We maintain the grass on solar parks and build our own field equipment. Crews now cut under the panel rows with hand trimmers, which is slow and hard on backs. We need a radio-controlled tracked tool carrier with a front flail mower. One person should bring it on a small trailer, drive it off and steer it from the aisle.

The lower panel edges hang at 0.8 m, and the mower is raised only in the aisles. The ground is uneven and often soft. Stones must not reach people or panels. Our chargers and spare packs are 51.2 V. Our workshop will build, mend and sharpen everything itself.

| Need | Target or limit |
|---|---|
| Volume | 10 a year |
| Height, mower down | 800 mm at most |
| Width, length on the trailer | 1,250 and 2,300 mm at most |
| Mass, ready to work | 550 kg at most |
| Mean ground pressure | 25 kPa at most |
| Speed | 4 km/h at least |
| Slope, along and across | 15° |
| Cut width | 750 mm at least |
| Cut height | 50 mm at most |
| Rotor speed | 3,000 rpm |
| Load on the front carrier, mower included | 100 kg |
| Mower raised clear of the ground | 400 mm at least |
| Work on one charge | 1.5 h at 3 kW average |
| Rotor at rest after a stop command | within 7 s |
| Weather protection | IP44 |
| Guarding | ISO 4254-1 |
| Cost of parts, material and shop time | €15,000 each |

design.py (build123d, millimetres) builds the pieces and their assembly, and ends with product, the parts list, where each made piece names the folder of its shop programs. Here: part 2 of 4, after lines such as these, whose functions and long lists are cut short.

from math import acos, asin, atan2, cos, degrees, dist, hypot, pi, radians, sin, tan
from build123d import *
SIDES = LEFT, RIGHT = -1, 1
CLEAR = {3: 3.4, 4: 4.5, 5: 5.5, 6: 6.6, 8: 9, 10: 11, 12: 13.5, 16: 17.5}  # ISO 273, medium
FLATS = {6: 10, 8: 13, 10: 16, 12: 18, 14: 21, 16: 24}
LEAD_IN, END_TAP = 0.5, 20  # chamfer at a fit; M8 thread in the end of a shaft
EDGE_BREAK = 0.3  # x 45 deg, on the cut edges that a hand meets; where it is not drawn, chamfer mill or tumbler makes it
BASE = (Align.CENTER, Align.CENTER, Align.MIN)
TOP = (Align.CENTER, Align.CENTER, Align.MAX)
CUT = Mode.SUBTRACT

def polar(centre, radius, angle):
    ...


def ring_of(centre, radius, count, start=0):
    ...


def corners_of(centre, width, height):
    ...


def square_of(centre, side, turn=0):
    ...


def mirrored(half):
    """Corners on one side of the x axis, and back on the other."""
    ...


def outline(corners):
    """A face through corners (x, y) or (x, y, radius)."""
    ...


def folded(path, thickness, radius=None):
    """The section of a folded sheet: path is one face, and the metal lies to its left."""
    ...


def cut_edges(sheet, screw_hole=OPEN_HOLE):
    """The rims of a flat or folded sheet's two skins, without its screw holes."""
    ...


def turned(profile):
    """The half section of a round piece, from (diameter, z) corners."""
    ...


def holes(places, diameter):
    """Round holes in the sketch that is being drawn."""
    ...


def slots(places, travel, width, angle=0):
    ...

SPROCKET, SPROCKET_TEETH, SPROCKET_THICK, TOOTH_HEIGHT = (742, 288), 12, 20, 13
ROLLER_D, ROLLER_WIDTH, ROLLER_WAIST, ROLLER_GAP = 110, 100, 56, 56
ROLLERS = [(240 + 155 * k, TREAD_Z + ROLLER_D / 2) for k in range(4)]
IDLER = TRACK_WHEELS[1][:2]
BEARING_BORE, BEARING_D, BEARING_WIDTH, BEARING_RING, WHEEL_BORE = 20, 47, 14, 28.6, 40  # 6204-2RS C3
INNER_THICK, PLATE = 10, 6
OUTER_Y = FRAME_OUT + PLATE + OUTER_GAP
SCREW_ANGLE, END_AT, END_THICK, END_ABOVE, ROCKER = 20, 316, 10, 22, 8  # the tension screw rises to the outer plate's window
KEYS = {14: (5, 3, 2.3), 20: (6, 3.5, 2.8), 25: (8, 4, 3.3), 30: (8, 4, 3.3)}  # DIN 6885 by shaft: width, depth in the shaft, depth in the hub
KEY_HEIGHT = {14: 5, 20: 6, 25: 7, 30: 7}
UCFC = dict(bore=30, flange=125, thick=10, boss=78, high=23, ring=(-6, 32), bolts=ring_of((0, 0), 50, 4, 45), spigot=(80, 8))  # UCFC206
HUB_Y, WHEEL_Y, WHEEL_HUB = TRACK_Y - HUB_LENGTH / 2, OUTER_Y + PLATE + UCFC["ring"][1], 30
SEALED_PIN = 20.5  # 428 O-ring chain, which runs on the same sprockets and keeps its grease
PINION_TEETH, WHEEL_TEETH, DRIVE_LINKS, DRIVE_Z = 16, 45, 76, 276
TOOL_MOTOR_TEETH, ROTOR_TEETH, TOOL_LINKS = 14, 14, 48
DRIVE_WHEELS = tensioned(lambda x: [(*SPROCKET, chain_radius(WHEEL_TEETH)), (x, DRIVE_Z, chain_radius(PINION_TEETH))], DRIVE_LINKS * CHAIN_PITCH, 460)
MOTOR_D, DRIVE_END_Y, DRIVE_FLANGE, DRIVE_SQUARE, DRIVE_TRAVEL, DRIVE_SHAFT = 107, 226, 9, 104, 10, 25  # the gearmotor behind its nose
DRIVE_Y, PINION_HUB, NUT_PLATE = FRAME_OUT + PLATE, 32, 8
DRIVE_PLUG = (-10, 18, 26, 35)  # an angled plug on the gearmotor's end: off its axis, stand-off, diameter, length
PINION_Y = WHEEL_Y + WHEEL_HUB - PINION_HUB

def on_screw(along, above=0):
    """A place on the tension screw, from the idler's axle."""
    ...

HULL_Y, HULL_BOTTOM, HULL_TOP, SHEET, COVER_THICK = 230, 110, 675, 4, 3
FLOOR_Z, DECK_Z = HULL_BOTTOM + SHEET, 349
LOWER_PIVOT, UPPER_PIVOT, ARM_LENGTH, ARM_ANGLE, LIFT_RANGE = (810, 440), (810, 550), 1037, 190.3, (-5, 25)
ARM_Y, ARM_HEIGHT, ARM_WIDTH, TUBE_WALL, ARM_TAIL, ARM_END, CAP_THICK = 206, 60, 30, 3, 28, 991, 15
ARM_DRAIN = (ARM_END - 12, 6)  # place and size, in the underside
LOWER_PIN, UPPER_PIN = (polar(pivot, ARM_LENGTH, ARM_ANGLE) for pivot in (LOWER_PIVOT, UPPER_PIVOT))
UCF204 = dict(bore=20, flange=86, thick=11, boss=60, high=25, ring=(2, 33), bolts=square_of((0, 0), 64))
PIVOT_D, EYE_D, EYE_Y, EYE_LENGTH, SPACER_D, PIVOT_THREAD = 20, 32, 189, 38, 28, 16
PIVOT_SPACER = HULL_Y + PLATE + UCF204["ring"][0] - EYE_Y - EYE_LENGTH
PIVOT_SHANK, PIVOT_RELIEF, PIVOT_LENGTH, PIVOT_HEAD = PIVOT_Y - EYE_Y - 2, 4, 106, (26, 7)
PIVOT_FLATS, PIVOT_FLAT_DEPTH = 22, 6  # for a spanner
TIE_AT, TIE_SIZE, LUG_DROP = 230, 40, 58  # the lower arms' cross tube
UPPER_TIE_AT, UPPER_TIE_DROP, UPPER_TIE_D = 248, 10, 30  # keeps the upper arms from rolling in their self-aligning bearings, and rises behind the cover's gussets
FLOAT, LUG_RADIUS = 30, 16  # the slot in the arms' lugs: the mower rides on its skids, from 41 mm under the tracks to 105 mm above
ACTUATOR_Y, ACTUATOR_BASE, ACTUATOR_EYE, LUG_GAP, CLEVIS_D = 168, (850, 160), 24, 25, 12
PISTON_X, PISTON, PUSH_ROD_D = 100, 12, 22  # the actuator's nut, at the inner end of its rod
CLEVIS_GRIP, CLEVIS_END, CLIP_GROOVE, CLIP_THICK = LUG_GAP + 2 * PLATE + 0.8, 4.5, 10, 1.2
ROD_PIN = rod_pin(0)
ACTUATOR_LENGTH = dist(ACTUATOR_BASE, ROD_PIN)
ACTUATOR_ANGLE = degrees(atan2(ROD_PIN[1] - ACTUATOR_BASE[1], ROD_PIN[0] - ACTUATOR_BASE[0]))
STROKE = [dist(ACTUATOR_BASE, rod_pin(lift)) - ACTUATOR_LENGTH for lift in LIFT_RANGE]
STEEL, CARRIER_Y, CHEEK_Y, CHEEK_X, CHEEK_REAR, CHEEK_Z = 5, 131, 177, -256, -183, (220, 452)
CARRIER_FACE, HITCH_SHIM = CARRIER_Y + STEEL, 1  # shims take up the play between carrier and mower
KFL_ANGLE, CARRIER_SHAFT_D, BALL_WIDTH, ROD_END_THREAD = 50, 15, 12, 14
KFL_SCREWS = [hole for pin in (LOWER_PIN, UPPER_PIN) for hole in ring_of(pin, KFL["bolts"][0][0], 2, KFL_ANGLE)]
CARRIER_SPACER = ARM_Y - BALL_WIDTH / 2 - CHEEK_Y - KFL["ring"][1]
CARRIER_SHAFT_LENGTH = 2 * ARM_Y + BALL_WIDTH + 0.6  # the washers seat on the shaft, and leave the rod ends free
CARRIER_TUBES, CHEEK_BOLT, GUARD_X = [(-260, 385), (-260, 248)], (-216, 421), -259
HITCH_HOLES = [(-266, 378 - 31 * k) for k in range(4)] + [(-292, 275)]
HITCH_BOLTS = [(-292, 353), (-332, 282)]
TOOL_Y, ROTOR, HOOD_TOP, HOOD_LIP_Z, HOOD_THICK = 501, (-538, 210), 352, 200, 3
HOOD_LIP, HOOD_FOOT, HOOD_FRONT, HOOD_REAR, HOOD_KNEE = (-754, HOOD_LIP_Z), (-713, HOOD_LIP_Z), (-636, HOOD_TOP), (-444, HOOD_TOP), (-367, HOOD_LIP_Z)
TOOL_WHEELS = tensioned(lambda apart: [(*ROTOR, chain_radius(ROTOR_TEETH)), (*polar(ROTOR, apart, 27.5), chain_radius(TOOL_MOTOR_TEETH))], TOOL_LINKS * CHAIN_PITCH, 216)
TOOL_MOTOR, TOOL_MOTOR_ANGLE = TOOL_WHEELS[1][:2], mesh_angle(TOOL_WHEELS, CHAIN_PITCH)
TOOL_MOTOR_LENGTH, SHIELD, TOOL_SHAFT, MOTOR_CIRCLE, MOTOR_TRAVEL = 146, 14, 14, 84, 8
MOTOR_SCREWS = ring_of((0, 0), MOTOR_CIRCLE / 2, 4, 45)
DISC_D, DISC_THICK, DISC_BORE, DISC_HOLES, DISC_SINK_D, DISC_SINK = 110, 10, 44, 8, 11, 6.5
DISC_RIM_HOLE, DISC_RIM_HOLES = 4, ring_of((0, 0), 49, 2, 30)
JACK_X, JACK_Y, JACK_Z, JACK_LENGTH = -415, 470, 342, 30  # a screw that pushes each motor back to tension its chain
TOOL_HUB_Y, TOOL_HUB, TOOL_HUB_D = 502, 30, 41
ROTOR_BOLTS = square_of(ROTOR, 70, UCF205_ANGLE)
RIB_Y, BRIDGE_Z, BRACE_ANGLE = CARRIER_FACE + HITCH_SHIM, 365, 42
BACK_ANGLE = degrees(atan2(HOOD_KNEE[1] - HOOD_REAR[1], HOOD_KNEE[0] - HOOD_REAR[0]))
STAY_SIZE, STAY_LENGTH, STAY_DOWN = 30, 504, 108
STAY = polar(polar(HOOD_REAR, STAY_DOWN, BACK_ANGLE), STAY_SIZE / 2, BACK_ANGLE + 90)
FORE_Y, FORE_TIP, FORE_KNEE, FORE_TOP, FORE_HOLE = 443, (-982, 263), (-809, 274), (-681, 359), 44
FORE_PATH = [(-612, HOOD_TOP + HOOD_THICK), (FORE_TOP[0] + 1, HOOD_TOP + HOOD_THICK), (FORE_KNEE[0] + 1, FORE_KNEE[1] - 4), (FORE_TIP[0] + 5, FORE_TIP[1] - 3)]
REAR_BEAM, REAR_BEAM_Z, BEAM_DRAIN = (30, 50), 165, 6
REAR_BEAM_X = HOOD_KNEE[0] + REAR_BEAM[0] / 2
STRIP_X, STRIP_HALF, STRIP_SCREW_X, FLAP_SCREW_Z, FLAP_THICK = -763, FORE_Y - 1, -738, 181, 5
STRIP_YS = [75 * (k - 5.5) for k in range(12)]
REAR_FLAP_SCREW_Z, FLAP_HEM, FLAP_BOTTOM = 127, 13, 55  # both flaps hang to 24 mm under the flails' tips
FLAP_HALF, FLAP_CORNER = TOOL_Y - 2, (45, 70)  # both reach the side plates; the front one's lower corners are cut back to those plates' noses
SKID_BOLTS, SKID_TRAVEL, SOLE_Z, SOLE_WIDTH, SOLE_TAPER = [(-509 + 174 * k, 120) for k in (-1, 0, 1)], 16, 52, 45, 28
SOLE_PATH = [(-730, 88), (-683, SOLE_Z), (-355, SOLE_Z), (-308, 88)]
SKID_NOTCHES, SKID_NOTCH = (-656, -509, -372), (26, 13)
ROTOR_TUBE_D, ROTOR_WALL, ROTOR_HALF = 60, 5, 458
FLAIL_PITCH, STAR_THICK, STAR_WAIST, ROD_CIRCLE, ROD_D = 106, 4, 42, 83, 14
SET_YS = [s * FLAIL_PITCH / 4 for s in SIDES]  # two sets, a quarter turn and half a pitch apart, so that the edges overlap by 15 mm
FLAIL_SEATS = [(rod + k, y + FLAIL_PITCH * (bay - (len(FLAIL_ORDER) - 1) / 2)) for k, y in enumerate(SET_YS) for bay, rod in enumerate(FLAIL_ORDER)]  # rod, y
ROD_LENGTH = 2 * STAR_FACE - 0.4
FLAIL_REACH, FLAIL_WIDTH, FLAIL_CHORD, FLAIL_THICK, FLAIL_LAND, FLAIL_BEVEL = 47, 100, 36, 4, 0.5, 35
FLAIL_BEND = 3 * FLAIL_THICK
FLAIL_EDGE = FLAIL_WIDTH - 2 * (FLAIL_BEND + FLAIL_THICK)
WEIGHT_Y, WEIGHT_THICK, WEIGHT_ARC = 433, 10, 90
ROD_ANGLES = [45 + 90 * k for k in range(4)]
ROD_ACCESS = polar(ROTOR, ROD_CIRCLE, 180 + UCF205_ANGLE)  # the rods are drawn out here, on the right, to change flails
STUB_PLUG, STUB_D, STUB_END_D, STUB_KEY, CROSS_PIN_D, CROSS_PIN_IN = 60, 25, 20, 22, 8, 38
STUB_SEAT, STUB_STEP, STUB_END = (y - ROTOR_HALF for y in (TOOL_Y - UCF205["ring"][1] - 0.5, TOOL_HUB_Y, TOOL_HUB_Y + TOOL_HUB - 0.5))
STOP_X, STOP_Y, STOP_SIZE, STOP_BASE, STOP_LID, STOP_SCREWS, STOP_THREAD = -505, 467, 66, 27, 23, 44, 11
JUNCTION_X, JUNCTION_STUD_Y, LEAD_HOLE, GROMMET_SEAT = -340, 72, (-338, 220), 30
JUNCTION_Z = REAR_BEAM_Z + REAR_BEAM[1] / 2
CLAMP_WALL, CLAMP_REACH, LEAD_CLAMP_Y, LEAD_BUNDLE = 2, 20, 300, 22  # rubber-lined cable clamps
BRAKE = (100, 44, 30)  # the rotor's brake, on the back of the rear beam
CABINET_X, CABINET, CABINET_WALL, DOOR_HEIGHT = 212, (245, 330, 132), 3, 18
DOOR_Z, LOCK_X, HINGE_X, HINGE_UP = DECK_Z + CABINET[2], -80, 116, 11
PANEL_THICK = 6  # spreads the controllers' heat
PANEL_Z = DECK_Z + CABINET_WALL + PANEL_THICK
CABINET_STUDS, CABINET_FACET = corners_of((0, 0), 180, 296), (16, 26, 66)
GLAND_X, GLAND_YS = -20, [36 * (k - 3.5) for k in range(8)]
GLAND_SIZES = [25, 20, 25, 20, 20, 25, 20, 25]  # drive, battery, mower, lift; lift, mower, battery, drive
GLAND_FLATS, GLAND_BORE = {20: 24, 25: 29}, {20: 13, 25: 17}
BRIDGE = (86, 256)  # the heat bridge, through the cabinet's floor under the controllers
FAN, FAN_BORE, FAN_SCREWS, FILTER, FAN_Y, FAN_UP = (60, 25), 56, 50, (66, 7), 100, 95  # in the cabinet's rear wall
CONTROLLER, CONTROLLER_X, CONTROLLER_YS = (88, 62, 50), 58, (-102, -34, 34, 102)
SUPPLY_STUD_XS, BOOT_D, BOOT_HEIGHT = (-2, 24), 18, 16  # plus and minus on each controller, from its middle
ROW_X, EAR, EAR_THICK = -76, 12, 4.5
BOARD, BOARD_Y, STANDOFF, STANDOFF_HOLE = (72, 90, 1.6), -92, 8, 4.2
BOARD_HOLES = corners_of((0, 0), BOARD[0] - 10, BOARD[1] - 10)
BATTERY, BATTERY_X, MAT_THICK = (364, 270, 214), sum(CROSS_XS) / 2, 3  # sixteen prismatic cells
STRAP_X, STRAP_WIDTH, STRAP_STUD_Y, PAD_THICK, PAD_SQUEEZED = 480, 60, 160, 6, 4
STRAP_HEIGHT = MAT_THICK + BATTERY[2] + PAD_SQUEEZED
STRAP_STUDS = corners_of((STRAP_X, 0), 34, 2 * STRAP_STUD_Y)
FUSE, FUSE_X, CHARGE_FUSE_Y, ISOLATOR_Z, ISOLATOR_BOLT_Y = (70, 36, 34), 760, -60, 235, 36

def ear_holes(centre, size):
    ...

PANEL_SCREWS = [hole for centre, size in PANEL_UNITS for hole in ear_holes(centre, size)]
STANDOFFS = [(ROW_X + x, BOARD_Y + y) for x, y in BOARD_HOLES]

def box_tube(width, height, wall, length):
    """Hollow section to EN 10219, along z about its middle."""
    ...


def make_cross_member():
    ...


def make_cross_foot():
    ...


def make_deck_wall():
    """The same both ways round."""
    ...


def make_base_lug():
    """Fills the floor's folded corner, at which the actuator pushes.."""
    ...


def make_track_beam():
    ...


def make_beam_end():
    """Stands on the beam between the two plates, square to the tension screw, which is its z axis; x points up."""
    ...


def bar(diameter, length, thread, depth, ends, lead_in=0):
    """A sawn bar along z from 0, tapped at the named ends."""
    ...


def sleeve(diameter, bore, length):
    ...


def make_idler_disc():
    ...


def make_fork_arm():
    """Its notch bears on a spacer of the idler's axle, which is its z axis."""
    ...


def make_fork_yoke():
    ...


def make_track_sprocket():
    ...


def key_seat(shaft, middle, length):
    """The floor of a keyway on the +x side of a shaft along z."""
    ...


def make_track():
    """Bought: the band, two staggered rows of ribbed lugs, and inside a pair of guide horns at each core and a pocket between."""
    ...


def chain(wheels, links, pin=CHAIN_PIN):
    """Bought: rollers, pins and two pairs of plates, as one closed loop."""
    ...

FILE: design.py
def bearing_housing(unit, shape):
    """The cast housing of a flange bearing, on its mounting face."""
    bore, race, (spigot, depth) = unit["bore"], unit["high"] / 2, unit.get("spigot", (0, 0))
    with BuildPart() as housing:
        with BuildSketch():
            if shape == "round":
                Circle(unit["flange"] / 2)
            elif shape == "square":
                RectangleRounded(unit["flange"], unit["flange"], 11)
            else:
                add(outline([(unit["flange"] / 2 + 9.5, 0, 7), (0, 20, 17), (-unit["flange"] / 2 - 9.5, 0, 7), (0, -20, 17)]))
            holes(unit["bolts"], 7 if shape == "oval" else 12)
        extrude(amount=unit["thick"])
        revolve(turned([(0, 0), (unit["boss"], 0), (unit["boss"], unit["high"] - 3), (unit["boss"] - 6, unit["high"]), (0, unit["high"])]), Axis.Z)
        if spigot:
            Cylinder(spigot / 2, depth, align=TOP)
        if shape != "oval":  # grease nipple
            with Locations(Pos(unit["boss"] / 2 - 2, 0, unit["high"] - 7) * Rot(0, 90, 0)):
                Cylinder(3, 12, align=BASE)
        revolve(turned([(0, -depth), (bore * 1.5, -depth), (bore * 1.5, race - 3), (bore * 1.8, race - 3), (bore * 1.8, race + 3), (bore * 1.5, race + 3),
                        (bore * 1.5, unit["high"]), (0, unit["high"])]), Axis.Z, mode=CUT)
    return housing.part


def bearing_ring(unit):
    bore, race, (start, end) = unit["bore"], unit["high"] / 2, unit["ring"]
    with BuildPart() as ring:
        revolve(turned([(bore, start), (bore * 1.4, start), (bore * 1.4, race - 2.95), (bore * 1.8 - 0.06, race - 2.95), (bore * 1.8 - 0.06, race + 2.95),
                        (bore * 1.4, race + 2.95), (bore * 1.4, end), (bore, end)]), Axis.Z)
    return ring.part


def make_gearmotor():
    """Brake, motor and planetary gearbox; its flange stands on z = 0, its ribbed nose points to +z."""
    back, nose, d, (plug_x, plug_off, plug_d, plug_length) = DRIVE_END_Y - DRIVE_Y, PINION_Y - DRIVE_Y - 3, MOTOR_D, DRIVE_PLUG
    with BuildPart() as case:
        revolve(turned([(0, back), (88, back), (92, back + 2), (92, back + 38), (d, back + 38), (d, -72), (d - 8, -72), (d - 8, -66), (d, -66), (d, 0),
                        (100, 0), (100, 18), (96, 18), (96, 21), (100, 21), (100, 27), (96, 27), (96, 30), (100, 30), (100, nose - 13), (96, nose - 11), (56, nose - 11), (56, nose),
                        (35.06, nose), (35.06, 10), (47.06, 10), (47.06, 0), (0, 0)]), Axis.Z)
        for turn in range(0, 360, 60):
            extrude(Plane.XZ.rotated((0, 0, turn)) * outline([(26, nose - 11), (47, nose - 11), (26, nose)]), 2, both=True)
        with BuildSketch():
            RectangleRounded(DRIVE_SQUARE + 22, DRIVE_SQUARE + 22, 11)
            holes(square_of((0, 0), DRIVE_SQUARE), CLEAR[8])
            holes([(0, 0)], 60)
        extrude(amount=DRIVE_FLANGE)
        with Locations((plug_x, 0, back)):  # its keyed socket, with the cable's plug in it
            Cylinder(plug_d / 2 + 2, plug_off + plug_d / 2 + 1, align=TOP)
        with BuildSketch(Plane.YZ.offset(plug_x)), Locations((0, back - plug_off)):
            Circle(plug_d / 2)
        extrude(amount=-plug_length)
    return case.part


def motor_shaft(diameter, journal, start, shoulder, length, thread):
    """The output of a bought motor, with its key and a tapped end."""
    end = shoulder + length - 0.5
    with BuildPart() as shaft:
        revolve(turned([(0, start + 0.05), (journal + 12, start + 0.05), (journal + 12, start + 9.95), (journal, start + 9.95), (journal, shoulder), (diameter, shoulder),
                        (diameter, end), (thread, end), (thread, end - 2.5 * thread), (0, end - 2.5 * thread)]), Axis.Z)
        with Locations((diameter / 2 - KEYS[diameter][1], 0, shoulder)):  # square-ended, and as long as the seat
            Box(KEY_HEIGHT[diameter], KEYS[diameter][0], end - shoulder, align=(Align.MIN, Align.CENTER, Align.MIN))
    return shaft.part


def make_tool_motor_front():
    """The bright front shield of the mower's motor, whose face is z = 0."""
    with BuildPart() as shield:
        revolve(turned([(20.06, 0), (120, 0), (120, -5), (MOTOR_D, -5), (MOTOR_D, -SHIELD), (0, -SHIELD), (0, -12), (32.06, -12), (32.06, -2), (20.06, -2)]), Axis.Z)
        with Locations(*MOTOR_SCREWS):
            Cylinder(6 / 2, 13, align=TOP, mode=CUT)
    return shield.part


def make_tool_motor_can():
    with BuildPart() as can:
        with Locations((0, 0, -SHIELD)):
            Cylinder(MOTOR_D / 2, TOOL_MOTOR_LENGTH - 2 * SHIELD, align=TOP)
    return can.part


def make_tool_motor_back():
    with BuildPart() as shield:
        with Locations((0, 0, -TOOL_MOTOR_LENGTH)):
            Cylinder(MOTOR_D / 2, SHIELD, align=BASE)
        chamfer(shield.edges().sort_by(Axis.Z)[0], 1.5)
        with Locations(*[(x, y, -TOOL_MOTOR_LENGTH) for x, y in ring_of((0, 0), 42, 8)]):
            Cylinder(4, 4, align=BASE, mode=CUT)
    return shield.part


def make_motor_disc():
    """Clamps the motor to the side plate by four of its eight holes, and covers the slots."""
    places = ring_of((0, 0), MOTOR_CIRCLE / 2, DISC_HOLES, 45)
    with BuildPart() as disc:
        revolve(turned([(DISC_BORE, 0), (DISC_D, 0), (DISC_D, DISC_THICK - 1), (DISC_D - 2, DISC_THICK), (DISC_BORE, DISC_THICK)]), Axis.Z)
        with Locations(*[(x, y, DISC_THICK) for x, y in places]):
            CounterBoreHole(CLEAR[6] / 2, DISC_SINK_D / 2, DISC_SINK)
        with Locations(*DISC_RIM_HOLES):
            Hole(DISC_RIM_HOLE / 2)
    return disc.part


def make_jack_lug():
    """Stands on a mower side, which lies toward +x; the jack screw drops into its slot."""
    with BuildPart() as lug:
        with BuildSketch():
            add(outline([(-13, -16, 5), (TOOL_Y - JACK_Y, -16), (TOOL_Y - JACK_Y, 8), (-13, 8, 3)]))
            slots([(0, 5)], 10, CLEAR[8], 90)
        extrude(amount=STEEL / 2, both=True)
    return lug.part


# ---------------------------------------------------------------- lift

def make_lift_arm():
    """Along x from its pivot; z runs across the machine."""
    with BuildPart() as arm:
        with BuildSketch(Plane.YZ.offset(-ARM_TAIL)):
            RectangleRounded(ARM_HEIGHT, ARM_WIDTH, 2 * TUBE_WALL)
            RectangleRounded(ARM_HEIGHT - 2 * TUBE_WALL, ARM_WIDTH - 2 * TUBE_WALL, TUBE_WALL, mode=CUT)
        extrude(amount=ARM_TAIL + ARM_END)
        Cylinder(EYE_D / 2, ARM_WIDTH, mode=CUT)
        with Locations(Pos(ARM_DRAIN[0], ARM_HEIGHT / 2) * Rot(90, 0, 0)):
            Cylinder(ARM_DRAIN[1] / 2, TUBE_WALL, align=BASE, mode=CUT)
    return arm.part


def make_arm_cap():
    with BuildPart() as cap:
        with BuildSketch():
            RectangleRounded(ARM_HEIGHT - 3, ARM_WIDTH - 3, 5)
            holes([(0, 0)], ROD_END_THREAD)
        extrude(amount=CAP_THICK)
    return cap.part


def make_arm_eye():
    return sleeve(EYE_D - 0.1, PIVOT_D, EYE_LENGTH)


def make_pivot_spacer():
    return sleeve(SPACER_D, PIVOT_D + 0.5, PIVOT_SPACER)


def make_pivot_pin():
    d, (head_d, head), relief = PIVOT_D - 0.03, PIVOT_HEAD, PIVOT_THREAD - 3
    with BuildPart() as pin:
        revolve(turned([(0, -head), (head_d - 2, -head), (head_d, 1 - head), (head_d, 0), (d, 0), (d, PIVOT_SHANK - LEAD_IN), (d - 2 * LEAD_IN, PIVOT_SHANK), (relief, PIVOT_SHANK),
                        (relief, PIVOT_SHANK + PIVOT_RELIEF), (PIVOT_THREAD, PIVOT_SHANK + PIVOT_RELIEF), (PIVOT_THREAD, PIVOT_LENGTH - 1.5), (relief, PIVOT_LENGTH), (0, PIVOT_LENGTH)]), Axis.Z)
        with Locations(*[(s * (PIVOT_FLATS + head_d) / 2, 0, -head) for s in SIDES]):
            Box(head_d, head_d, PIVOT_FLAT_DEPTH, align=BASE, mode=CUT)
    return pin.part


def make_arm_tie():
    return box_tube(TIE_SIZE, TIE_SIZE, TUBE_WALL, 2 * ARM_Y - ARM_WIDTH)


def make_upper_tie():
    return sleeve(UPPER_TIE_D, UPPER_TIE_D - 2 * TUBE_WALL, 2 * ARM_Y - ARM_WIDTH)


def make_arm_lug():
    """Saddles the cross tube, which lies toward -y. The actuator lifts by the end of the slot at the origin.."""
    half, seat, way = TIE_SIZE / 2 + 0.2, TIE_SIZE / 2 - LUG_DROP, ACTUATOR_ANGLE + 180 - ARM_ANGLE
    tip = [(*polar(polar((0, 0), FLOAT + LUG_RADIUS, way), LUG_RADIUS, way + turn), LUG_RADIUS - 1) for turn in (90, -90)]
    with BuildPart() as lug:
        with BuildSketch():
            add(outline([(-half, seat), (-half, seat - 26), (-30, seat - 26), (-30, seat + 8, 10), *tip, (30, -7, 14), (30, seat - 26), (half, seat - 26), (half, seat)]))
            slots([polar((0, 0), FLOAT / 2, way)], FLOAT, CLEVIS_D + 0.2, way)
        extrude(amount=PLATE)
    return lug.part


def make_clevis_pin():
    d, groove, end = CLEVIS_D - 0.05, CLEVIS_GRIP + CLIP_THICK + 0.1, CLEVIS_GRIP + CLEVIS_END
    with BuildPart() as pin:
        revolve(turned([(0, -4), (18, -4), (18, 0), (d, 0), (d, CLEVIS_GRIP), (CLIP_GROOVE, CLEVIS_GRIP), (CLIP_GROOVE, groove), (d, groove), (d, end - 1), (d - 2, end), (0, end)]), Axis.Z)
    return pin.part


def make_actuator():
    """Along x from its base pin: gear housing, tube, and the motor beside it."""
    with BuildPart() as case:
        with BuildSketch():
            add(outline(mirrored([(-14, 14, 13.9), (22, 14)])))
            holes([(0, 0)], CLEVIS_D)
        extrude(amount=ACTUATOR_EYE / 2, both=True)
        with BuildSketch(Plane.YZ.offset(22)), Locations((-32, 0)):
            RectangleRounded(122, 64, 26)
        extrude(amount=50)
        for y, diameter, length in ((0, 44, 172), (-60, 60, 118), (-60, 16, 134)):  # the last is its keyed socket and plug
            with BuildSketch(Plane.YZ.offset(72)), Locations((y, 0)):
                Circle(diameter / 2)
            extrude(amount=length)
        for start, diameter, length in ((PISTON_X + STROKE[0], 34.1, STROKE[1] - STROKE[0] + PISTON), (PISTON_X, PUSH_ROD_D + 0.1, 200)):
            with BuildSketch(Plane.YZ.offset(start)):
                Circle(diameter / 2)
            extrude(amount=length, mode=CUT)
    return case.part


def make_actuator_rod():
    with BuildPart() as rod:
        for diameter, length in ((34, PISTON), (PUSH_ROD_D, ACTUATOR_LENGTH - PISTON_X - 24)):
            with BuildSketch(Plane.YZ.offset(PISTON_X)):
                Circle(diameter / 2)
            extrude(amount=length)
        with BuildSketch(), Locations((ACTUATOR_LENGTH, 0)):
            add(outline(mirrored([(-24, 13), (13, 13, 12.9)])))
            Circle(CLEVIS_D / 2, mode=CUT)
        extrude(amount=ACTUATOR_EYE / 2, both=True)
    return rod.part


def make_rod_end():
    """SA15: its ball is on the z axis, its shank points to -x."""
    with BuildPart() as end:
        Cylinder(20, 10)
        Cylinder(10, BALL_WIDTH)
        with BuildSketch(Plane.YZ.offset(-18)):
            Circle(ROD_END_THREAD / 2)
        extrude(amount=-45)
        Cylinder(CARRIER_SHAFT_D / 2, BALL_WIDTH, mode=CUT)
    return end.part


def make_carrier_plate():
    with BuildPart() as plate:
        with BuildSketch():
            add(outline([(-311, 408, 8), (-259, 450, 6), (-250, 463, 6), (-185, 463, 10), (-185, 222, 10), (-296, 222, 15), (-311, 255, 10), (-349, 268, 14), (-349, 298, 14), (-311, 335, 20)]))
            holes([LOWER_PIN, UPPER_PIN], CARRIER_SHAFT_D + 3)
            holes(HITCH_BOLTS + HITCH_HOLES, CLEAR[12])
            holes([CHEEK_BOLT], CLEAR[10])
            holes([CARRIER_TUBES[1]], 6)  # vents the lower tube
            slots([(-234, 450), (-202, 450)], 9, 7)
        extrude(amount=STEEL)
    return plate.part


def carrier_cheek(side):
    """An angle: its web meets the carrier plate, its flange carries two bearings."""
    path = [(CHEEK_X, side * CARRIER_FACE), (CHEEK_X, side * CHEEK_Y), (CHEEK_REAR, side * CHEEK_Y)]
    with BuildPart() as cheek:
        extrude(Plane.XY.offset(CHEEK_Z[0]) * folded(path[::-side], STEEL), CHEEK_Z[1] - CHEEK_Z[0])
        fillet(cheek.edges().filter_by(Axis.Y).group_by(Axis.X)[-1], 18)
        with BuildSketch(Plane.XZ.offset(-side * CHEEK_Y)):
            with Locations(LOWER_PIN, UPPER_PIN):
                Circle(CARRIER_SHAFT_D / 2 + 1.5)
            with Locations(*KFL_SCREWS):
                Circle(CLEAR[6] / 2)
            with Locations(CHEEK_BOLT):
                Circle(CLEAR[10] / 2)
        extrude(amount=side * STEEL, mode=CUT)
    return cheek.part


def make_left_cheek():
    return carrier_cheek(LEFT)


def make_right_cheek():
    return carrier_cheek(RIGHT)


def make_carrier_tube():
    return box_tube(TIE_SIZE, TIE_SIZE, TUBE_WALL, 2 * CARRIER_Y)


def make_guard_bar():
    """Stands on the carrier's upper tube, along y; the cables pass under it."""
    with BuildPart() as guard:
        with BuildSketch():
            add(outline(mirrored([(0, 110), (0, CARRIER_Y), (45, CARRIER_Y), (68, 108, 8)]) + [(0, -110), (36, -110, 6), (48, -98, 6), (48, 98, 6), (36, 110, 6)][1:]))
        extrude(amount=STEEL)
    return guard.part


def make_cheek_spacer():
    return sleeve(16, 10.5, CHEEK_Y - STEEL - CARRIER_FACE)


def make_carrier_spacer():
    return sleeve(20, CARRIER_SHAFT_D + 0.5, CARRIER_SPACER)


def make_carrier_shaft():
    return bar(CARRIER_SHAFT_D, CARRIER_SHAFT_LENGTH, 8, END_TAP, [0, 1], lead_in=1)


# ---------------------------------------------------------------- mower

def make_hood(broken=True):
    with BuildPart() as hood:
        extrude(Plane.XZ * folded([(HOOD_KNEE[0], 115), HOOD_KNEE, HOOD_REAR, HOOD_FRONT, HOOD_FOOT, HOOD_LIP], HOOD_THICK), TOOL_Y, both=True)
        with Locations(*[(STRIP_SCREW_X, y, HOOD_LIP_Z) for y in STRIP_YS]):
            Cylinder(CLEAR[6] / 2, HOOD_THICK, align=TOP, mode=CUT)
        with Locations(*[(STOP_X + k * STOP_SCREWS / 2, s * STOP_Y, HOOD_TOP) for s in SIDES for k in (-1, 1)]):
            Cylinder(CLEAR[4] / 2, HOOD_THICK, align=TOP, mode=CUT)
        with BuildSketch(Plane.YZ.offset(HOOD_KNEE[0])), Locations(*[(y, REAR_FLAP_SCREW_Z) for y in STRIP_YS]):
            Circle(CLEAR[6] / 2)
        extrude(amount=-HOOD_THICK, mode=CUT)
        if broken:  # lip and skirt: its ends are welded to the side plates
            chamfer(cut_edges(hood.part).filter_by(Axis.Y), EDGE_BREAK)
    return hood.part


def mower_side(access):
    with BuildPart() as side:
        with BuildSketch():
            add(outline([(*FORE_TIP, 3), (*FORE_KNEE, 15), (*FORE_TOP, 15), (-275, 378, 66), (-255, 225, 80), (-252, 82, 42), (-732, 78, 20), (-750, 115, 30),
                         (-800, 210, 25), (-953, 206, 6)]))
            holes([ROTOR], 70)
            holes(ROTOR_BOLTS, CLEAR[10])
            holes(SKID_BOLTS, CLEAR[12])
            slots([TOOL_MOTOR], MOTOR_TRAVEL, DISC_BORE)
            slots([(TOOL_MOTOR[0] + x, TOOL_MOTOR[1] + z) for x, z in MOTOR_SCREWS], MOTOR_TRAVEL, CLEAR[6])
            if access:
                holes([ROD_ACCESS], GROMMET_SEAT)
        extrude(amount=STEEL)
    return side.part


def make_left_mower_side():
    return mower_side(access=False)


def make_right_mower_side():
    return mower_side(access=True)


def make_forward_arm_plate():
    """The inner wall of a forward arm, cut to the hood."""
    with BuildPart() as plate:
        with BuildSketch():
            add(outline([(*FORE_TIP, 3), (*FORE_KNEE, 15), (*FORE_TOP, 15), (-602, 362, 3), (-597, HOOD_TOP), HOOD_FRONT, (*HOOD_FOOT, 4), (-765, HOOD_LIP_Z, 10), (-792, 214, 25), (-951, 209, 6)]))
        extrude(amount=STEEL)
    return plate.part


def make_forward_arm_top(broken=True):
    """Closes a forward arm; the hole takes a caster's spindle."""
    (x0, z0), (x1, z1) = FORE_PATH[-1], FORE_PATH[-2]
    with BuildPart() as top:
        extrude(Plane.XZ * folded(FORE_PATH, HOOD_THICK), (TOOL_Y - FORE_Y - STEEL) / 2, both=True)
        with BuildSketch(Plane((x0, 0, z0), x_dir=(x1 - x0, 0, z1 - z0), z_dir=(z0 - z1, 0, x1 - x0))), Locations((56, 0)):
            Circle(FORE_HOLE / 2)
        extrude(amount=-HOOD_THICK, mode=CUT)
        if broken:  # ends and hole: its sides are welded to the arm's walls
            rim = cut_edges(top.part)
            chamfer(rim.filter_by(Axis.Y) + rim.filter_by(lambda edge: edge.is_closed), EDGE_BREAK)
    return top.part


def stay_section():
    return square_of(STAY, STAY_SIZE + 1.6, BACK_ANGLE)


def make_hood_rib():
    knee_x, back, low, high = HOOD_KNEE[0], HOOD_KNEE[0] + REAR_BEAM[0] + 0.6, REAR_BEAM_Z - REAR_BEAM[1] / 2 - 0.6, JUNCTION_Z + 0.6
    with BuildPart() as rib:
        with BuildSketch():
            add(outline([(-631, HOOD_TOP), (-617, 362, 10), (-449, 369), (-274, 374, 16), (-274, 338, 16), (-312, 305, 15), (-312, 125, 20), (knee_x, 116),
                         (knee_x, low), (back, low), (back, high), (knee_x, high), HOOD_KNEE, HOOD_REAR]))
            add(outline(stay_section()), mode=CUT)
            holes(HITCH_BOLTS, CLEAR[12])
            holes([LEAD_HOLE], GROMMET_SEAT)
        extrude(amount=STEEL)
    return rib.part

def make_hood_stay():
    return box_tube(STAY_SIZE, STAY_SIZE, TUBE_WALL, STAY_LENGTH)


def make_stay_cap():
    with BuildPart() as cap:
        with BuildSketch():
            RectangleRounded(STAY_SIZE - 2, STAY_SIZE - 2, 2 * TUBE_WALL - 1)
            holes([(0, 0)], 3)  # vents the stay while it is welded
        extrude(amount=HOOD_THICK)
    return cap.part


def make_hood_brace():
    """Slopes outward from a rib down the hood's back; y runs down the slope."""
    def flat(x, z):
        return x, (HOOD_TOP - z) / sin(radians(BRACE_ANGLE))

    toe, notch = flat(*polar(HOOD_REAR, 143, BACK_ANGLE)), [flat(*corner) for corner in stay_section()]
    with BuildPart() as brace:
        with BuildSketch():
            add(outline([flat(*HOOD_REAR), (-328, 0), (-327, 158, 10), (-350, toe[1], 10), toe]))
            for shift in (0, SHEET / tan(radians(BRACE_ANGLE))):  # the stay passes at a slant
                add(outline([(x, y + shift) for x, y in notch]), mode=CUT)
        extrude(amount=SHEET)
    return brace.part


def make_bridge_plate():
    with BuildPart() as bridge:
        with BuildSketch():
            add(outline(mirrored([(-387, 71), (-446, RIB_Y - 3), (-446, RIB_Y), (-331, RIB_Y)])))
        extrude(amount=HOOD_THICK)
    return bridge.part


def make_rear_beam():
    with BuildPart() as beam:
        add(box_tube(*REAR_BEAM, TUBE_WALL, 2 * TOOL_Y))
        with BuildSketch(Plane.XZ.offset(REAR_BEAM[1] / 2)):  # vent and drain, in the underside
            Circle(BEAM_DRAIN / 2)
        extrude(amount=-TUBE_WALL, mode=CUT)
    return beam.part


def make_front_strip(broken=True):
    top = HOOD_LIP_Z + HOOD_THICK
    with BuildPart() as strip:
        extrude(Plane.XZ * folded([(HOOD_FOOT[0] - 3, top), (STRIP_X, top), (STRIP_X, FLAP_SCREW_Z - FLAP_HEM)], HOOD_THICK), STRIP_HALF, both=True)
        with Locations(*[(STRIP_SCREW_X, y, top) for y in STRIP_YS]):
            Cylinder(CLEAR[6] / 2, HOOD_THICK, align=TOP, mode=CUT)
        with BuildSketch(Plane.YZ.offset(STRIP_X)), Locations(*[(y, FLAP_SCREW_Z) for y in STRIP_YS]):
            Circle(CLEAR[6] / 2)
        extrude(amount=HOOD_THICK, mode=CUT)
        if broken:
            chamfer(cut_edges(strip.part), EDGE_BREAK)
    return strip.part


def flap(screw_z, cut_back):
    """Hangs from its screws, which lie on the x axis.."""
    bottom, (wide, high) = FLAP_BOTTOM - screw_z, FLAP_CORNER
    with BuildPart() as sheet:
        with BuildSketch():
            with Locations((0, FLAP_HEM)):
                RectangleRounded(2 * FLAP_HALF, FLAP_HEM - bottom, 4, align=(Align.CENTER, Align.MAX))
            if cut_back:
                for s in SIDES:
                    add(outline([(s * (FLAP_HALF - wide), bottom), (s * FLAP_HALF, bottom), (s * FLAP_HALF, bottom + high)]), mode=CUT)
            holes([(y, 0) for y in STRIP_YS], 7)
        extrude(amount=FLAP_THICK)
    return sheet.part


def make_flap():
    return flap(FLAP_SCREW_Z, cut_back=True)


def make_rear_flap():
    return flap(REAR_FLAP_SCREW_Z, cut_back=False)


def make_flap_bar():
    with BuildPart() as clamp:
        with BuildSketch():
            RectangleRounded(2 * STRIP_HALF, 22, 3)
            holes([(y, 0) for y in STRIP_YS], 6)
        extrude(amount=PLATE)
    return clamp.part


def make_skid_plate():
    with BuildPart() as skid:
        with BuildSketch():
            add(outline([SOLE_PATH[0], (*SOLE_PATH[1], 6), (*SOLE_PATH[2], 6), SOLE_PATH[3], (-295, 122, 20), (-318, 162, 18), (-352, 152, 15), (-372, 110, 15), (-478, 110, 15),
                         (-494, 144, 10), (-526, 144, 10), (-546, 110, 15), (-648, 110, 15), (-668, 152, 15), (-702, 160, 18), (-724, 125, 20)]))
            slots(SKID_BOLTS, SKID_TRAVEL, CLEAR[12], 90)
            with Locations(*[(x, SOLE_Z) for x in SKID_NOTCHES]):  # let the dirt out
                RectangleRounded(SKID_NOTCH[0], 2 * SKID_NOTCH[1], 8, mode=CUT)
        extrude(amount=STEEL)
    return skid.part


def make_skid_sole(broken=True):
    with BuildPart() as sole:
        extrude(folded(SOLE_PATH[::-1], STEEL), SOLE_WIDTH)
        for tip, root in (SOLE_PATH[:2], SOLE_PATH[:1:-1]):  # the upturned ends taper
            along = (Vector(root) - Vector(tip)).normalized()
            with BuildSketch(Plane((*tip, SOLE_WIDTH), x_dir=along, z_dir=along.cross(Vector(0, 0, -1)))):
                add(outline([(0, 0), (dist(tip, root) - 8, 0), (0, SOLE_TAPER)]))
            extrude(amount=STEEL, both=True, mode=CUT)
        if broken:
            chamfer(cut_edges(sole.part), EDGE_BREAK)
    return sole.part


def cross_pin_holes(*places):
    with BuildSketch(Plane.YZ) as pins, Locations(*[(0, z) for z in places]):
        Circle(CROSS_PIN_D / 2)
    return pins.sketch


def make_rotor_tube():
    with BuildPart() as tube:
        add(sleeve(ROTOR_TUBE_D, ROTOR_TUBE_D - 2 * ROTOR_WALL, 2 * ROTOR_HALF))
        extrude(cross_pin_holes(CROSS_PIN_IN, 2 * ROTOR_HALF - CROSS_PIN_IN), ROTOR_TUBE_D, both=True, mode=CUT)
    return tube.part


def make_rotor_star():
    """Two lobes: the flails of the other set pass its waist."""
    tip = ROD_CIRCLE + 18
    with BuildPart() as star:
        with BuildSketch():
            add(outline([(tip, -14, 15), (tip, 14, 15), (0, STAR_WAIST + 2, STAR_WAIST), (-tip, 14, 15), (-tip, -14, 15), (0, -STAR_WAIST - 2, STAR_WAIST)]))
            holes([(0, 0)], ROTOR_TUBE_D + 0.4)
            holes(ring_of((0, 0), ROD_CIRCLE, 2), ROD_D + 0.5)
        extrude(amount=STAR_THICK)
    return star.part


def make_balance_weight():
    with BuildPart() as weight:
        with BuildSketch():
            Circle(STAR_WAIST)
            holes([(0, 0)], ROTOR_TUBE_D)
            add(outline([(0, 0), *(polar((0, 0), 2 * STAR_WAIST, s * WEIGHT_ARC / 2) for s in SIDES)]), mode=Mode.INTERSECT)
        extrude(amount=WEIGHT_THICK)
    return weight.part


def make_rotor_hub():
    """z = 0 is the end of the rotor's tube."""
    plug = ROTOR_TUBE_D - 2 * ROTOR_WALL - 0.3
    with BuildPart() as hub:
        revolve(turned([(STUB_D, -STUB_PLUG), (plug - 2, -STUB_PLUG), (plug, 1 - STUB_PLUG), (plug, 0), (54, 0), (54, 4), (34, 4), (34, STUB_SEAT),
                        (STUB_D + 2 * LEAD_IN, STUB_SEAT), (STUB_D, STUB_SEAT - LEAD_IN)]), Axis.Z)
        extrude(cross_pin_holes(-CROSS_PIN_IN), plug, both=True, mode=CUT)
    return hub.part


def make_rotor_stub():
    """Goes into the hub from outside, through the bearing."""
    seat, end = STUB_D - 0.02, STUB_END_D - 0.02
    with BuildPart() as stub:
        revolve(turned([(0, -STUB_PLUG), (seat - 2, -STUB_PLUG), (seat, 1 - STUB_PLUG), (seat, STUB_STEP - LEAD_IN), (seat - 2 * LEAD_IN, STUB_STEP), (end, STUB_STEP),
                        (end, STUB_END - LEAD_IN), (end - 2 * LEAD_IN, STUB_END), (8, STUB_END), (8, STUB_END - END_TAP), (0, STUB_END - END_TAP)]), Axis.Z)
        extrude(key_seat(STUB_END_D, STUB_STEP + TOOL_HUB / 2, STUB_KEY), STUB_END_D / 2, mode=CUT)
        extrude(cross_pin_holes(-CROSS_PIN_IN), seat, both=True, mode=CUT)
    return stub.part


def make_flail_rod():
    return bar(ROD_D, ROD_LENGTH, 8, END_TAP, [0, 1], lead_in=1)


def make_flail(bevelled=True):
    """A stirrup: its blade lies on z = 0, its edge is toward -x and is ground on the inner face, and it swings about the holes in its legs."""
    half, chord, top = FLAIL_WIDTH / 2, FLAIL_CHORD / 2, FLAIL_REACH + FLAIL_CHORD / 2
    with BuildPart() as flail:
        extrude(Plane.YZ * folded([(-half, top), (-half, 0), (half, 0), (half, top)], FLAIL_THICK, FLAIL_BEND), chord, both=True)
        fillet(flail.edges().filter_by(Axis.Y).group_by(Axis.Z)[-1], chord - 2)
        with BuildSketch(Plane.XZ), Locations((0, FLAIL_REACH)):
            Circle(ROD_D / 2 + 0.3)
        extrude(amount=half, both=True, mode=CUT)
        if bevelled:
            run = (FLAIL_THICK - FLAIL_LAND) / tan(radians(FLAIL_BEVEL))
            extrude(Plane.XZ * outline([(-chord, FLAIL_LAND), (run - chord, FLAIL_THICK), (-chord, FLAIL_THICK)]), FLAIL_EDGE / 2, both=True, mode=CUT)
    return flail.part


# ---------------------------------------------------------------- electrics

def make_stop_base():
    with BuildPart() as base:
        with BuildSketch():
            RectangleRounded(STOP_SIZE - 1, STOP_SIZE - 1, 6)
        extrude(amount=STOP_BASE)
        with Locations(*[(k * STOP_SCREWS / 2, 0) for k in (-1, 1)]):
            Cylinder(4 / 2, STOP_THREAD, align=BASE, mode=CUT)
        with BuildSketch(Plane.YZ.offset(STOP_SIZE / 2 - 1)), Locations((0, 15)):  # its cable gland
            RegularPolygon(9.5, 6, major_radius=False)
        extrude(amount=20)
    return base.part


def make_stop_lid():
    with BuildPart() as lid:
        with BuildSketch():
            RectangleRounded(STOP_SIZE, STOP_SIZE, 7)
        extrude(amount=STOP_LID)
        fillet(lid.edges().group_by(Axis.Z)[-1], 2)
        with Locations(*[(x, y, STOP_LID) for x, y in square_of((0, 0), 51)]):
            Cylinder(4 / 2, 14, align=TOP, mode=CUT)
            Cylinder(3.9, 2, align=TOP, mode=CUT)
    return lid.part


def make_stop_button():
    with BuildPart() as button:
        revolve(turned([(0, 0), (29, 0), (29, 9), (25, 9), (25, 11), (28, 11), (28, 22), (40, 24), (40, 30), (36, 33), (24, 34), (0, 34.5)]), Axis.Z)
    return button.part


def corner_facets(inset):
    """What the four sloping facets take off the corners of the cabinet's back."""
    x, y, (dx, dy, dz) = CABINET[0] / 2 - inset, CABINET[1] / 2 - inset, CABINET_FACET
    with BuildPart() as facets:
        for i, j in corners_of((0, 0), 2, 2):
            loft([outline([(i * x, j * y), (i * (x - dx), j * y), (i * x, j * (y - dy))]), Vertex(i * x, j * y, dz)])
    return facets.part


def make_cabinet():
    length, width, height = CABINET
    with BuildPart() as room:
        with BuildSketch(Plane.XY.offset(CABINET_WALL)):
            RectangleRounded(length - 2 * CABINET_WALL, width - 2 * CABINET_WALL, 3)
        extrude(amount=height)
        add(corner_facets(CABINET_WALL), mode=CUT)
    with BuildPart() as box:
        with BuildSketch():
            RectangleRounded(length, width, 6)
        extrude(amount=height)
        chamfer(box.edges().group_by(Axis.Z)[-1], 1.2)
        add(corner_facets(0), mode=CUT)
        add(room.part, mode=CUT)
        with Locations((CABINET_WALL - length / 2 + 2, 0, height - 6)):  # the lock's keeper
            Box(6, 40, 3, align=TOP)
        for s in SIDES:  # hinge ears
            with Locations((HINGE_X, s * (width / 2 - 4.5), height - 8)):
                Box(11, 6, HINGE_UP + 14, align=BASE)
        with BuildSketch(Plane.XZ), Locations((HINGE_X, height + HINGE_UP)):
            Circle(2)
        extrude(amount=width / 2, both=True, mode=CUT)
        with Locations(*CABINET_STUDS):
            Cylinder(CLEAR[6] / 2, CABINET_WALL, align=BASE, mode=CUT)
        for y, size in zip(GLAND_YS, GLAND_SIZES):
            with Locations((GLAND_X, y)):
                Cylinder(size / 2 + 0.2, CABINET_WALL, align=BASE, mode=CUT)
        with BuildSketch(), Locations((CONTROLLER_X, 0)):
            RectangleRounded(BRIDGE[0] + 1, BRIDGE[1] + 1, 6)
        extrude(amount=CABINET_WALL, mode=CUT)
        with BuildSketch(Plane.YZ.offset(length / 2)):
            for s in SIDES:
                with Locations((s * FAN_Y, FAN_UP)):
                    Circle(FAN_BORE / 2)
                with Locations(*square_of((s * FAN_Y, FAN_UP), FAN_SCREWS)):
                    Circle(CLEAR[4] / 2)
        extrude(amount=-CABINET_WALL, mode=CUT)
    return box.part


def make_heat_bridge():
    """Squeezed between the mounting plate and the deck, with heat paste on both faces.."""
    with BuildPart() as bridge:
        with BuildSketch():
            RectangleRounded(*BRIDGE, 6)
        extrude(amount=CABINET_WALL)
    return bridge.part


def make_fan():
    size, depth = FAN
    with BuildPart() as fan:
        with BuildSketch():
            RectangleRounded(size, size, 4)
            holes([(0, 0)], FAN_BORE)
            holes(square_of((0, 0), FAN_SCREWS), 4)
            Circle(13)
        extrude(amount=depth)
        for turn in (0, 90):
            Box(size - 2, 3, 2, rotation=(0, 0, turn), align=BASE)
    return fan.part


def make_fan_filter():
    size, depth = FILTER
    with BuildPart() as grille:
        with BuildSketch():
            RectangleRounded(size, size, 5)
            holes(square_of((0, 0), FAN_SCREWS), CLEAR[4])
            with GridLocations(0, 7, 1, 7):
                Rectangle(38, 4, mode=CUT)
        extrude(amount=depth)
    return grille.part


def make_cabinet_door():
    length, width, _ = CABINET
    with BuildPart() as door:
        with BuildSketch():
            RectangleRounded(length, width, 6)
        extrude(amount=DOOR_HEIGHT)
        fillet(door.edges().group_by(Axis.Z)[-1], 2)
        with BuildSketch(), Locations((-5, 0)):
            RectangleRounded(length - 2 * CABINET_WALL - 10, width - 2 * CABINET_WALL, 3)
        extrude(amount=DOOR_HEIGHT - CABINET_WALL, mode=CUT)
        extrude(Plane.XZ * outline([(HINGE_X, 0), (length / 2, 0), (length / 2, 6)]), width / 2, both=True, mode=CUT)
        with Locations(*[(HINGE_X, s * width / 2) for s in SIDES]):
            Box(24, 16, DOOR_HEIGHT, align=BASE, mode=CUT)
        with Locations((-length / 2, 0, 3)):  # finger recess
            Box(4, 64, DOOR_HEIGHT, align=BASE, mode=CUT)
        with BuildSketch(Plane.XZ), Locations((HINGE_X, HINGE_UP)):
            Circle(2.1)
        extrude(amount=width / 2, both=True, mode=CUT)
        with Locations((LOCK_X, 0)):
            Cylinder(9.1, DOOR_HEIGHT, align=BASE, mode=CUT)
    return door.part


def make_cabinet_lock():
    """A quarter-turn lock; z = 0 is the door's face, and its cam points to -x."""
    cam = -DOOR_HEIGHT - 9.1
    with BuildPart() as lock:
        revolve(turned([(0, cam), (18, cam), (18, -8), (26, -8), (26, -CABINET_WALL - 0.1), (18, -CABINET_WALL - 0.1), (18, 0.05), (28, 0.05), (26, 3), (14, 3), (14, -1), (0, -1)]), Axis.Z)
        with Locations((0, 0, -1)):
            Box(10, 3, 3, align=BASE)
        with BuildSketch(Plane.XY.offset(cam)), Locations((-14.5, 0)):
            SlotOverall(47, 18)
        extrude(amount=-3)
    return lock.part


def make_mounting_plate():
    with BuildPart() as plate:
        with BuildSketch():
            RectangleRounded(CABINET[0] - 14, CABINET[1] - 16, 26)
            with Locations((GLAND_X, 0)):
                RectangleRounded(36, 288, 6, mode=CUT)
            holes(CABINET_STUDS, CLEAR[6])
            holes(PANEL_SCREWS, 4)
            holes(STANDOFFS, STANDOFF_HOLE)
        extrude(amount=PANEL_THICK)
    return plate.part


def eared_case(size, screw=4, fins=0):
    """A bought electric unit with an ear at each end."""
    length, width, height = size
    with BuildPart() as case:
        with BuildSketch():
            RectangleRounded(length + 2 * EAR, width, 3)
            holes(ear_holes((0, 0), size), CLEAR[screw])
        extrude(amount=EAR_THICK)
        Box(length, width, height, align=BASE)
        if fins:
            with Locations((0, 0, height)), GridLocations(0, width / (fins + 1), 1, fins):
                Box(length, 4, 6, align=TOP, mode=CUT)
    return case.part


def make_controller():
    """On top, two M8 supply studs under their boots: the lugs of feed and links lie on each other there.."""
    with BuildPart() as controller:
        add(eared_case(CONTROLLER, fins=6))
        with Locations(*[(x, 0) for x in SUPPLY_STUD_XS]):
            Cylinder(BOOT_D / 2, CONTROLLER[2] + BOOT_HEIGHT, align=BASE)
    return controller.part


def make_control_board():
    with BuildPart() as board:
        with BuildSketch():
            Rectangle(*BOARD[:2])
            holes(BOARD_HOLES, 3.2)
        extrude(amount=BOARD[2])
    return board.part


def make_gland(size):
    """M20 or M25 x 1.5, its thread toward -z."""
    bore, flats = GLAND_BORE[size], GLAND_FLATS[size]
    with BuildPart() as gland:
        revolve(turned([(bore, -8), (size, -8), (size, 0), (size - 1, 0), (size - 1, 10), (flats, 10), (flats, 22), (bore + 5, 28), (bore, 28)]), Axis.Z)
        with BuildSketch():
            RegularPolygon(flats / 2, 6, major_radius=False)
            holes([(0, 0)], bore)
        extrude(amount=6)
    return gland.part


def make_gland_nut(size):
    with BuildPart() as hexagon:
        with BuildSketch():
            RegularPolygon(GLAND_FLATS[size] / 2, 6, major_radius=False)
            holes([(0, 0)], size)
        extrude(amount=5)
    return hexagon.part


def make_grommet():
    bore, rim = GROMMET_SEAT - 5, GROMMET_SEAT + 5
    with BuildPart() as grommet:
        revolve(turned([(bore, -2), (rim, -2), (rim, 0), (GROMMET_SEAT, 0), (GROMMET_SEAT, STEEL), (rim, STEEL), (rim, STEEL + 2), (bore, STEEL + 2)]), Axis.Z)
    return grommet.part


def make_access_plug():
    """Pushed in from outside until its bead is through."""
    bore, rim = GROMMET_SEAT - 6, GROMMET_SEAT + 5
    with BuildPart() as plug:
        revolve(turned([(bore, -3), (GROMMET_SEAT - 2, -3), (GROMMET_SEAT + 1.5, 0), (GROMMET_SEAT, 0), (GROMMET_SEAT, STEEL), (rim, STEEL), (rim, STEEL + 2), (0, STEEL + 2),
                        (0, STEEL), (bore, STEEL)]), Axis.Z)
    return plug.part


def make_battery():
    with BuildPart() as pack:
        with BuildSketch():
            RectangleRounded(*BATTERY[:2], 10)
        extrude(amount=BATTERY[2])
        fillet(pack.edges().group_by(Axis.Z)[-1], 5)
        with BuildSketch(Plane.YZ.offset(BATTERY[0] / 2)), Locations(*[(s * 60, 160) for s in SIDES]):  # terminals, under their boots
            Circle(13)
        extrude(amount=18)
        with Locations(*[(k * BATTERY[0] / 2, 0, BATTERY[2] - 28) for k in (-1, 1)]):  # a recessed grip at each end
            Box(44, 90, 28, mode=CUT)
    return pack.part


def make_battery_mat():
    with BuildPart() as mat:
        with BuildSketch():
            RectangleRounded(*BATTERY[:2], 10)
        extrude(amount=MAT_THICK)
    return mat.part


def make_battery_strap():
    t, half, top, toe = COVER_THICK, BATTERY[1] / 2 + 1, STRAP_HEIGHT, STRAP_STUD_Y + 14
    with BuildPart() as strap:
        extrude(Plane.YZ * folded([(-toe, 0), (-half, 0), (-half, top), (half, top), (half, 0), (toe, 0)], t), STRAP_WIDTH / 2, both=True)
        with Locations(*[(x - STRAP_X, y) for x, y in STRAP_STUDS]):
            Cylinder(CLEAR[6] / 2, t, align=BASE, mode=CUT)
    return strap.part


def make_strap_pad():
    with BuildPart() as pad:
        Box(STRAP_WIDTH - 10, BATTERY[1] - 20, PAD_THICK, align=TOP)
    return pad.part


def rear_wall_unit(key):
    """The isolator with its key, or the charging socket with its cap. Its face lies on z = 0, inside the rear wall."""
    with BuildPart() as unit:
        with BuildSketch():
            SlotOverall(2 * ISOLATOR_BOLT_Y + 22, 30)
            Circle(26)
            holes([(s * ISOLATOR_BOLT_Y, 0) for s in SIDES], CLEAR[6])
        extrude(amount=-10)
        Cylinder(24, 55, align=TOP)
        Cylinder(12, 16, align=BASE)
        if key:
            with Locations((0, 0, 16)):
                Box(22, 6, 26, align=BASE)
    return unit.part


def cable_clamp(bore):
    """Its screw hole is on the z axis; the cable runs along y, on its +x side."""
    radius = bore / 2 + CLAMP_WALL
    with BuildPart() as clamp:
        with BuildSketch(Plane.XZ):
            add(outline([(-7, 0), (CLAMP_REACH, 0), (CLAMP_REACH, CLAMP_WALL), (-7, CLAMP_WALL)]))
            with Locations((CLAMP_REACH, radius)):
                Circle(radius)
                Circle(bore / 2 + 0.1, mode=CUT)
        extrude(amount=6, both=True)
        Cylinder(CLEAR[6] / 2, CLAMP_WALL, align=BASE, mode=CUT)
    return clamp.part


def make_junction_box():
    """Two keyed sockets on top for the machine's cables; the leads leave at its ends."""
    with BuildPart() as box:
        with BuildSketch():
            with Locations((REAR_BEAM_X - JUNCTION_X, 0)):
                RectangleRounded(22, 2 * JUNCTION_STUD_Y + 20, 4)
            holes([(REAR_BEAM_X - JUNCTION_X, s * JUNCTION_STUD_Y) for s in SIDES], CLEAR[6])
        extrude(amount=4)
        with BuildSketch():
            RectangleRounded(40, 120, 4)
        extrude(amount=50)
        with Locations(*[(0, s * 30, 50) for s in SIDES]):
            Cylinder(14, 30, align=BASE)
    return box.part


def make_service_plug():
    with BuildPart() as plug:
        with BuildSketch():
            add(outline([(-8, -4), (5, -4), (8, -1.5), (8, 1.5), (5, 4), (-8, 4)]))
        extrude(amount=22)
    return plug.part


def make_transmitter():
    with BuildPart() as radio:
        with BuildSketch():
            RectangleRounded(150, 180, 35)
        extrude(amount=50)
        fillet(radio.edges().group_by(Axis.Z)[-1], 14)
        chamfer(radio.edges().group_by(Axis.Z)[0], 8)
        with Locations(*[(-22, s * 44, 50) for s in SIDES]):  # gimbals and sticks
            Cylinder(24, 3, align=BASE)
            Cylinder(2.5, 18, align=BASE)
            with Locations((0, 0, 18)):
                Cylinder(4.5, 14, align=BASE)
        with Locations(*[(-55, s * y, 48) for s in SIDES for y in (15, 62)]):  # switches
            Cylinder(2, 14, align=BASE)
        with BuildSketch(Plane.XY.offset(18)), Locations((-80, 0)):  # carrying handle
            RectangleRounded(56, 120, 16)
            RectangleRounded(44, 108, 10, mode=CUT)
        extrude(amount=6)
    return radio.part


# ---------------------------------------------------------------- standard parts

def hex_bolt(d, length):
    with BuildPart() as bolt:
        with BuildSketch():
            RegularPolygon(FLATS[d] / 2, 6, major_radius=False)
        extrude(amount={6: 4, 8: 5.3, 10: 6.4, 12: 7.5, 16: 10}[d])
        Cylinder(d / 2, length, align=TOP)
    return bolt.part


def socket_screw(d, length, button=True):
    head_d, head, key = {3: (5.7, 1.65, 2), 4: (7.6, 2.2, 2.5), 6: (10.5, 3.3, 4), 8: (14, 4.4, 5), 10: (17.5, 5.5, 6)}[d] if button else {4: (7, 4, 3), 6: (10, 6, 5)}[d]
    crown = [(head_d, head * 0.15), (head_d * 0.9, head * 0.4), (head_d * 0.4, head)] if button else [(head_d, head)]
    with BuildPart() as screw:
        revolve(turned([(0, -length), (d, -length), (d, 0), (head_d, 0), *crown, (0, head)]), Axis.Z)
        with BuildSketch(Plane.XY.offset(head)):
            RegularPolygon(key / 2, 6, major_radius=False)
        extrude(amount=-head * 0.6, mode=CUT)
    return screw.part


def nut(d, kind):
    high = {6: 5.2, 8: 6.8, 10: 8.4, 12: 10.8, 16: 14.8}[d] if kind != "thin" else d / 2
    with BuildPart() as hexagon:
        with BuildSketch():
            RegularPolygon(FLATS[d] / 2, 6, major_radius=False)
        extrude(amount=high)
        if kind == "lock":
            Cylinder(FLATS[d] * 0.45, high + 0.3 * d, align=BASE)
        Cylinder(d / 2, 2 * d, align=BASE, mode=CUT)
    return hexagon.part


def make_clip():
    with BuildPart() as clip:
        with BuildSketch():
            Circle(10)
            holes([(0, 0)], CLIP_GROOVE)
            add(outline(mirrored([(0, 4.2), (11, 4.2)])), mode=CUT)
        extrude(amount=CLIP_THICK)
    return clip.part


def stud(d, length):
    with BuildPart() as pin:
        Cylinder(d / 2, length, align=BASE)
    return pin.part


def spring_pin(d, length):
    with BuildPart() as pin:
        revolve(turned([(0.6 * d, 0), (d - 1, 0), (d, 1.5), (d, length - 1.5), (d - 1, length), (0.6 * d, length)]), Axis.Z)
    return pin.part


# ---------------------------------------------------------------- placing

def across(side, at, y, turn=0, inward=False):
    """On that side at (x, z) and y from the middle; the piece's z points outward, its x at the angle turn."""
    return Plane((at[0], side * y, at[1]), x_dir=(cos(radians(turn)), 0, sin(radians(turn))), z_dir=(0, -side if inward else side, 0)).location


def upright(y, at=(0, 0), turn=0):
    """A piece drawn in side view, with its z toward -y."""
    return Plane((at[0], y, at[1]), x_dir=(cos(radians(turn)), 0, sin(radians(turn))), z_dir=(0, -1, 0)).location


def wall(side, y, thickness, at=(0, 0), turn=0):
    """A plate drawn in side view, on that side, from y outward."""
    return upright(-y if side == LEFT else y + thickness, at, turn)


def facing(x, y, z, way=1, x_dir=(0, 1, 0)):
    """The piece's z points along the machine."""
    return Plane((x, y, z), x_dir=x_dir, z_dir=(way, 0, 0)).location


def hanging(x, y, z):
    return Pos(x, y, z) * Rot(180, 0, 0)


def along_screw(y, along, way=1):
    """The piece's z points along the tension screw, its x up."""
    x, z = on_screw(along)
    (dx, dz), (ux, uz) = (polar((0, 0), 1, SCREW_ANGLE + turn) for turn in (0, 90))
    return Plane((x, y, z), x_dir=(ux, 0, uz), z_dir=(way * dx, 0, way * dz)).location


def both(piece, places, y, turn=0, inward=False):
    """Copies on the left, then on the right."""
    return [across(side, at, y, turn, inward) * piece for side in SIDES for at in places]


def both_walls(piece, y, thickness):
    return [wall(side, y, thickness) * piece for side in SIDES]


def on_arm(pivot, along):
    return polar(pivot, along, ARM_ANGLE)


def flail_pivot(k):
    rod, y = FLAIL_SEATS[k]
    x, z = polar(ROTOR, ROD_CIRCLE, ROD_ANGLES[rod])
    return x, y, z


def flail_place(k):
    """Flung straight out, as it runs: against the travel, forward at the bottom."""
    angle = radians(ROD_ANGLES[FLAIL_SEATS[k][0]])
    return Plane(flail_pivot(k), x_dir=(-sin(angle), 0, cos(angle)), z_dir=(-cos(angle), 0, -sin(angle))).location * Pos(0, 0, -FLAIL_REACH)


def moved(centre, offsets):
    return [(centre[0] + x, centre[1] + z) for x, z in offsets]


if __name__ == "__main__":
    pivots, pins, wheels, clevises = [LOWER_PIVOT, UPPER_PIVOT], [LOWER_PIN, UPPER_PIN], [*ROLLERS, IDLER], [ACTUATOR_BASE, ROD_PIN]
    pivot_bolts = [hole for pivot in pivots for hole in moved(pivot, UCF204["bolts"])]
    shaft_bolts, rods = moved(SPROCKET, UCFC["bolts"]), [polar(ROTOR, ROD_CIRCLE, angle) for angle in ROD_ANGLES]
    lug_ys = [ACTUATOR_Y - LUG_GAP / 2 - PLATE, ACTUATOR_Y + LUG_GAP / 2]
    outer_face, wheel_end, tool_hub_end, seat = OUTER_Y + PLATE, WHEEL_Y + WHEEL_HUB, TOOL_HUB_Y + TOOL_HUB, ROLLER_WIDTH / 2 - BEARING_WIDTH
    flap_x, rear_flap_x, beam_back, tube_face = STRIP_X + HOOD_THICK, HOOD_KNEE[0] - HOOD_THICK - FLAP_THICK, HOOD_KNEE[0] + REAR_BEAM[0], CARRIER_TUBES[0][0] - TIE_SIZE / 2
    in_cabinet, cabinet_back, fan_z = Pos(CABINET_X, 0, PANEL_Z), CABINET_X + CABINET[0] / 2, DECK_Z + FAN_UP
    rod_ends = [(at, SET_YS[k % 2], s) for s in SIDES for k, at in enumerate(rods)]
    brake_ys, gland_ys = [y for y, _ in ear_holes((0, 0), BRAKE)], {size: [y for y, its in zip(GLAND_YS, GLAND_SIZES) if its == size] for size in GLAND_FLATS}

    cross_member, cross_foot, deck_wall, base_lug, arm_lug = make_cross_member(), make_cross_foot(), make_deck_wall(), make_base_lug(), make_arm_lug()
    track_beam, beam_end, idler_disc, fork_arm, fork_yoke, track_sprocket, track = make_track_beam(), make_beam_end(), make_idler_disc(), make_fork_arm(), make_fork_yoke(), make_track_sprocket(), make_track()
    drive_chain, tool_chain = chain(DRIVE_WHEELS, DRIVE_LINKS), chain(TOOL_WHEELS, TOOL_LINKS, SEALED_PIN)
    arm, arm_cap, rod_end, actuator, actuator_rod = make_lift_arm(), make_arm_cap(), make_rod_end(), make_actuator(), make_actuator_rod()
    carrier_tube, carrier_shaft, fore_top, star, flail_rod, flail = make_carrier_tube(), make_carrier_shaft(), make_forward_arm_top(), make_rotor_star(), make_flail_rod(), make_flail()
    stop_base, stop_lid, stop_button, hinge_pin = make_stop_base(), make_stop_lid(), make_stop_button(), stud(4, 30)
    gland, gland_nut, large_gland, large_gland_nut, fan, fan_filter = make_gland(20), make_gland_nut(20), make_gland(25), make_gland_nut(25), make_fan(), make_fan_filter()
    inner_ring, outer_ring = sleeve(BEARING_RING, BEARING_BORE, BEARING_WIDTH), sleeve(BEARING_D, BEARING_RING + 0.1, BEARING_WIDTH)
    round_housing, round_ring, controller = bearing_housing(UCFC, "round"), bearing_ring(UCFC), make_controller()
    m3x6, m4x10, m4x12, m4x20, m6x25, m8x20 = (socket_screw(d, length) for d, length in ((3, 6), (4, 10), (4, 12), (4, 20), (6, 25), (8, 20)))
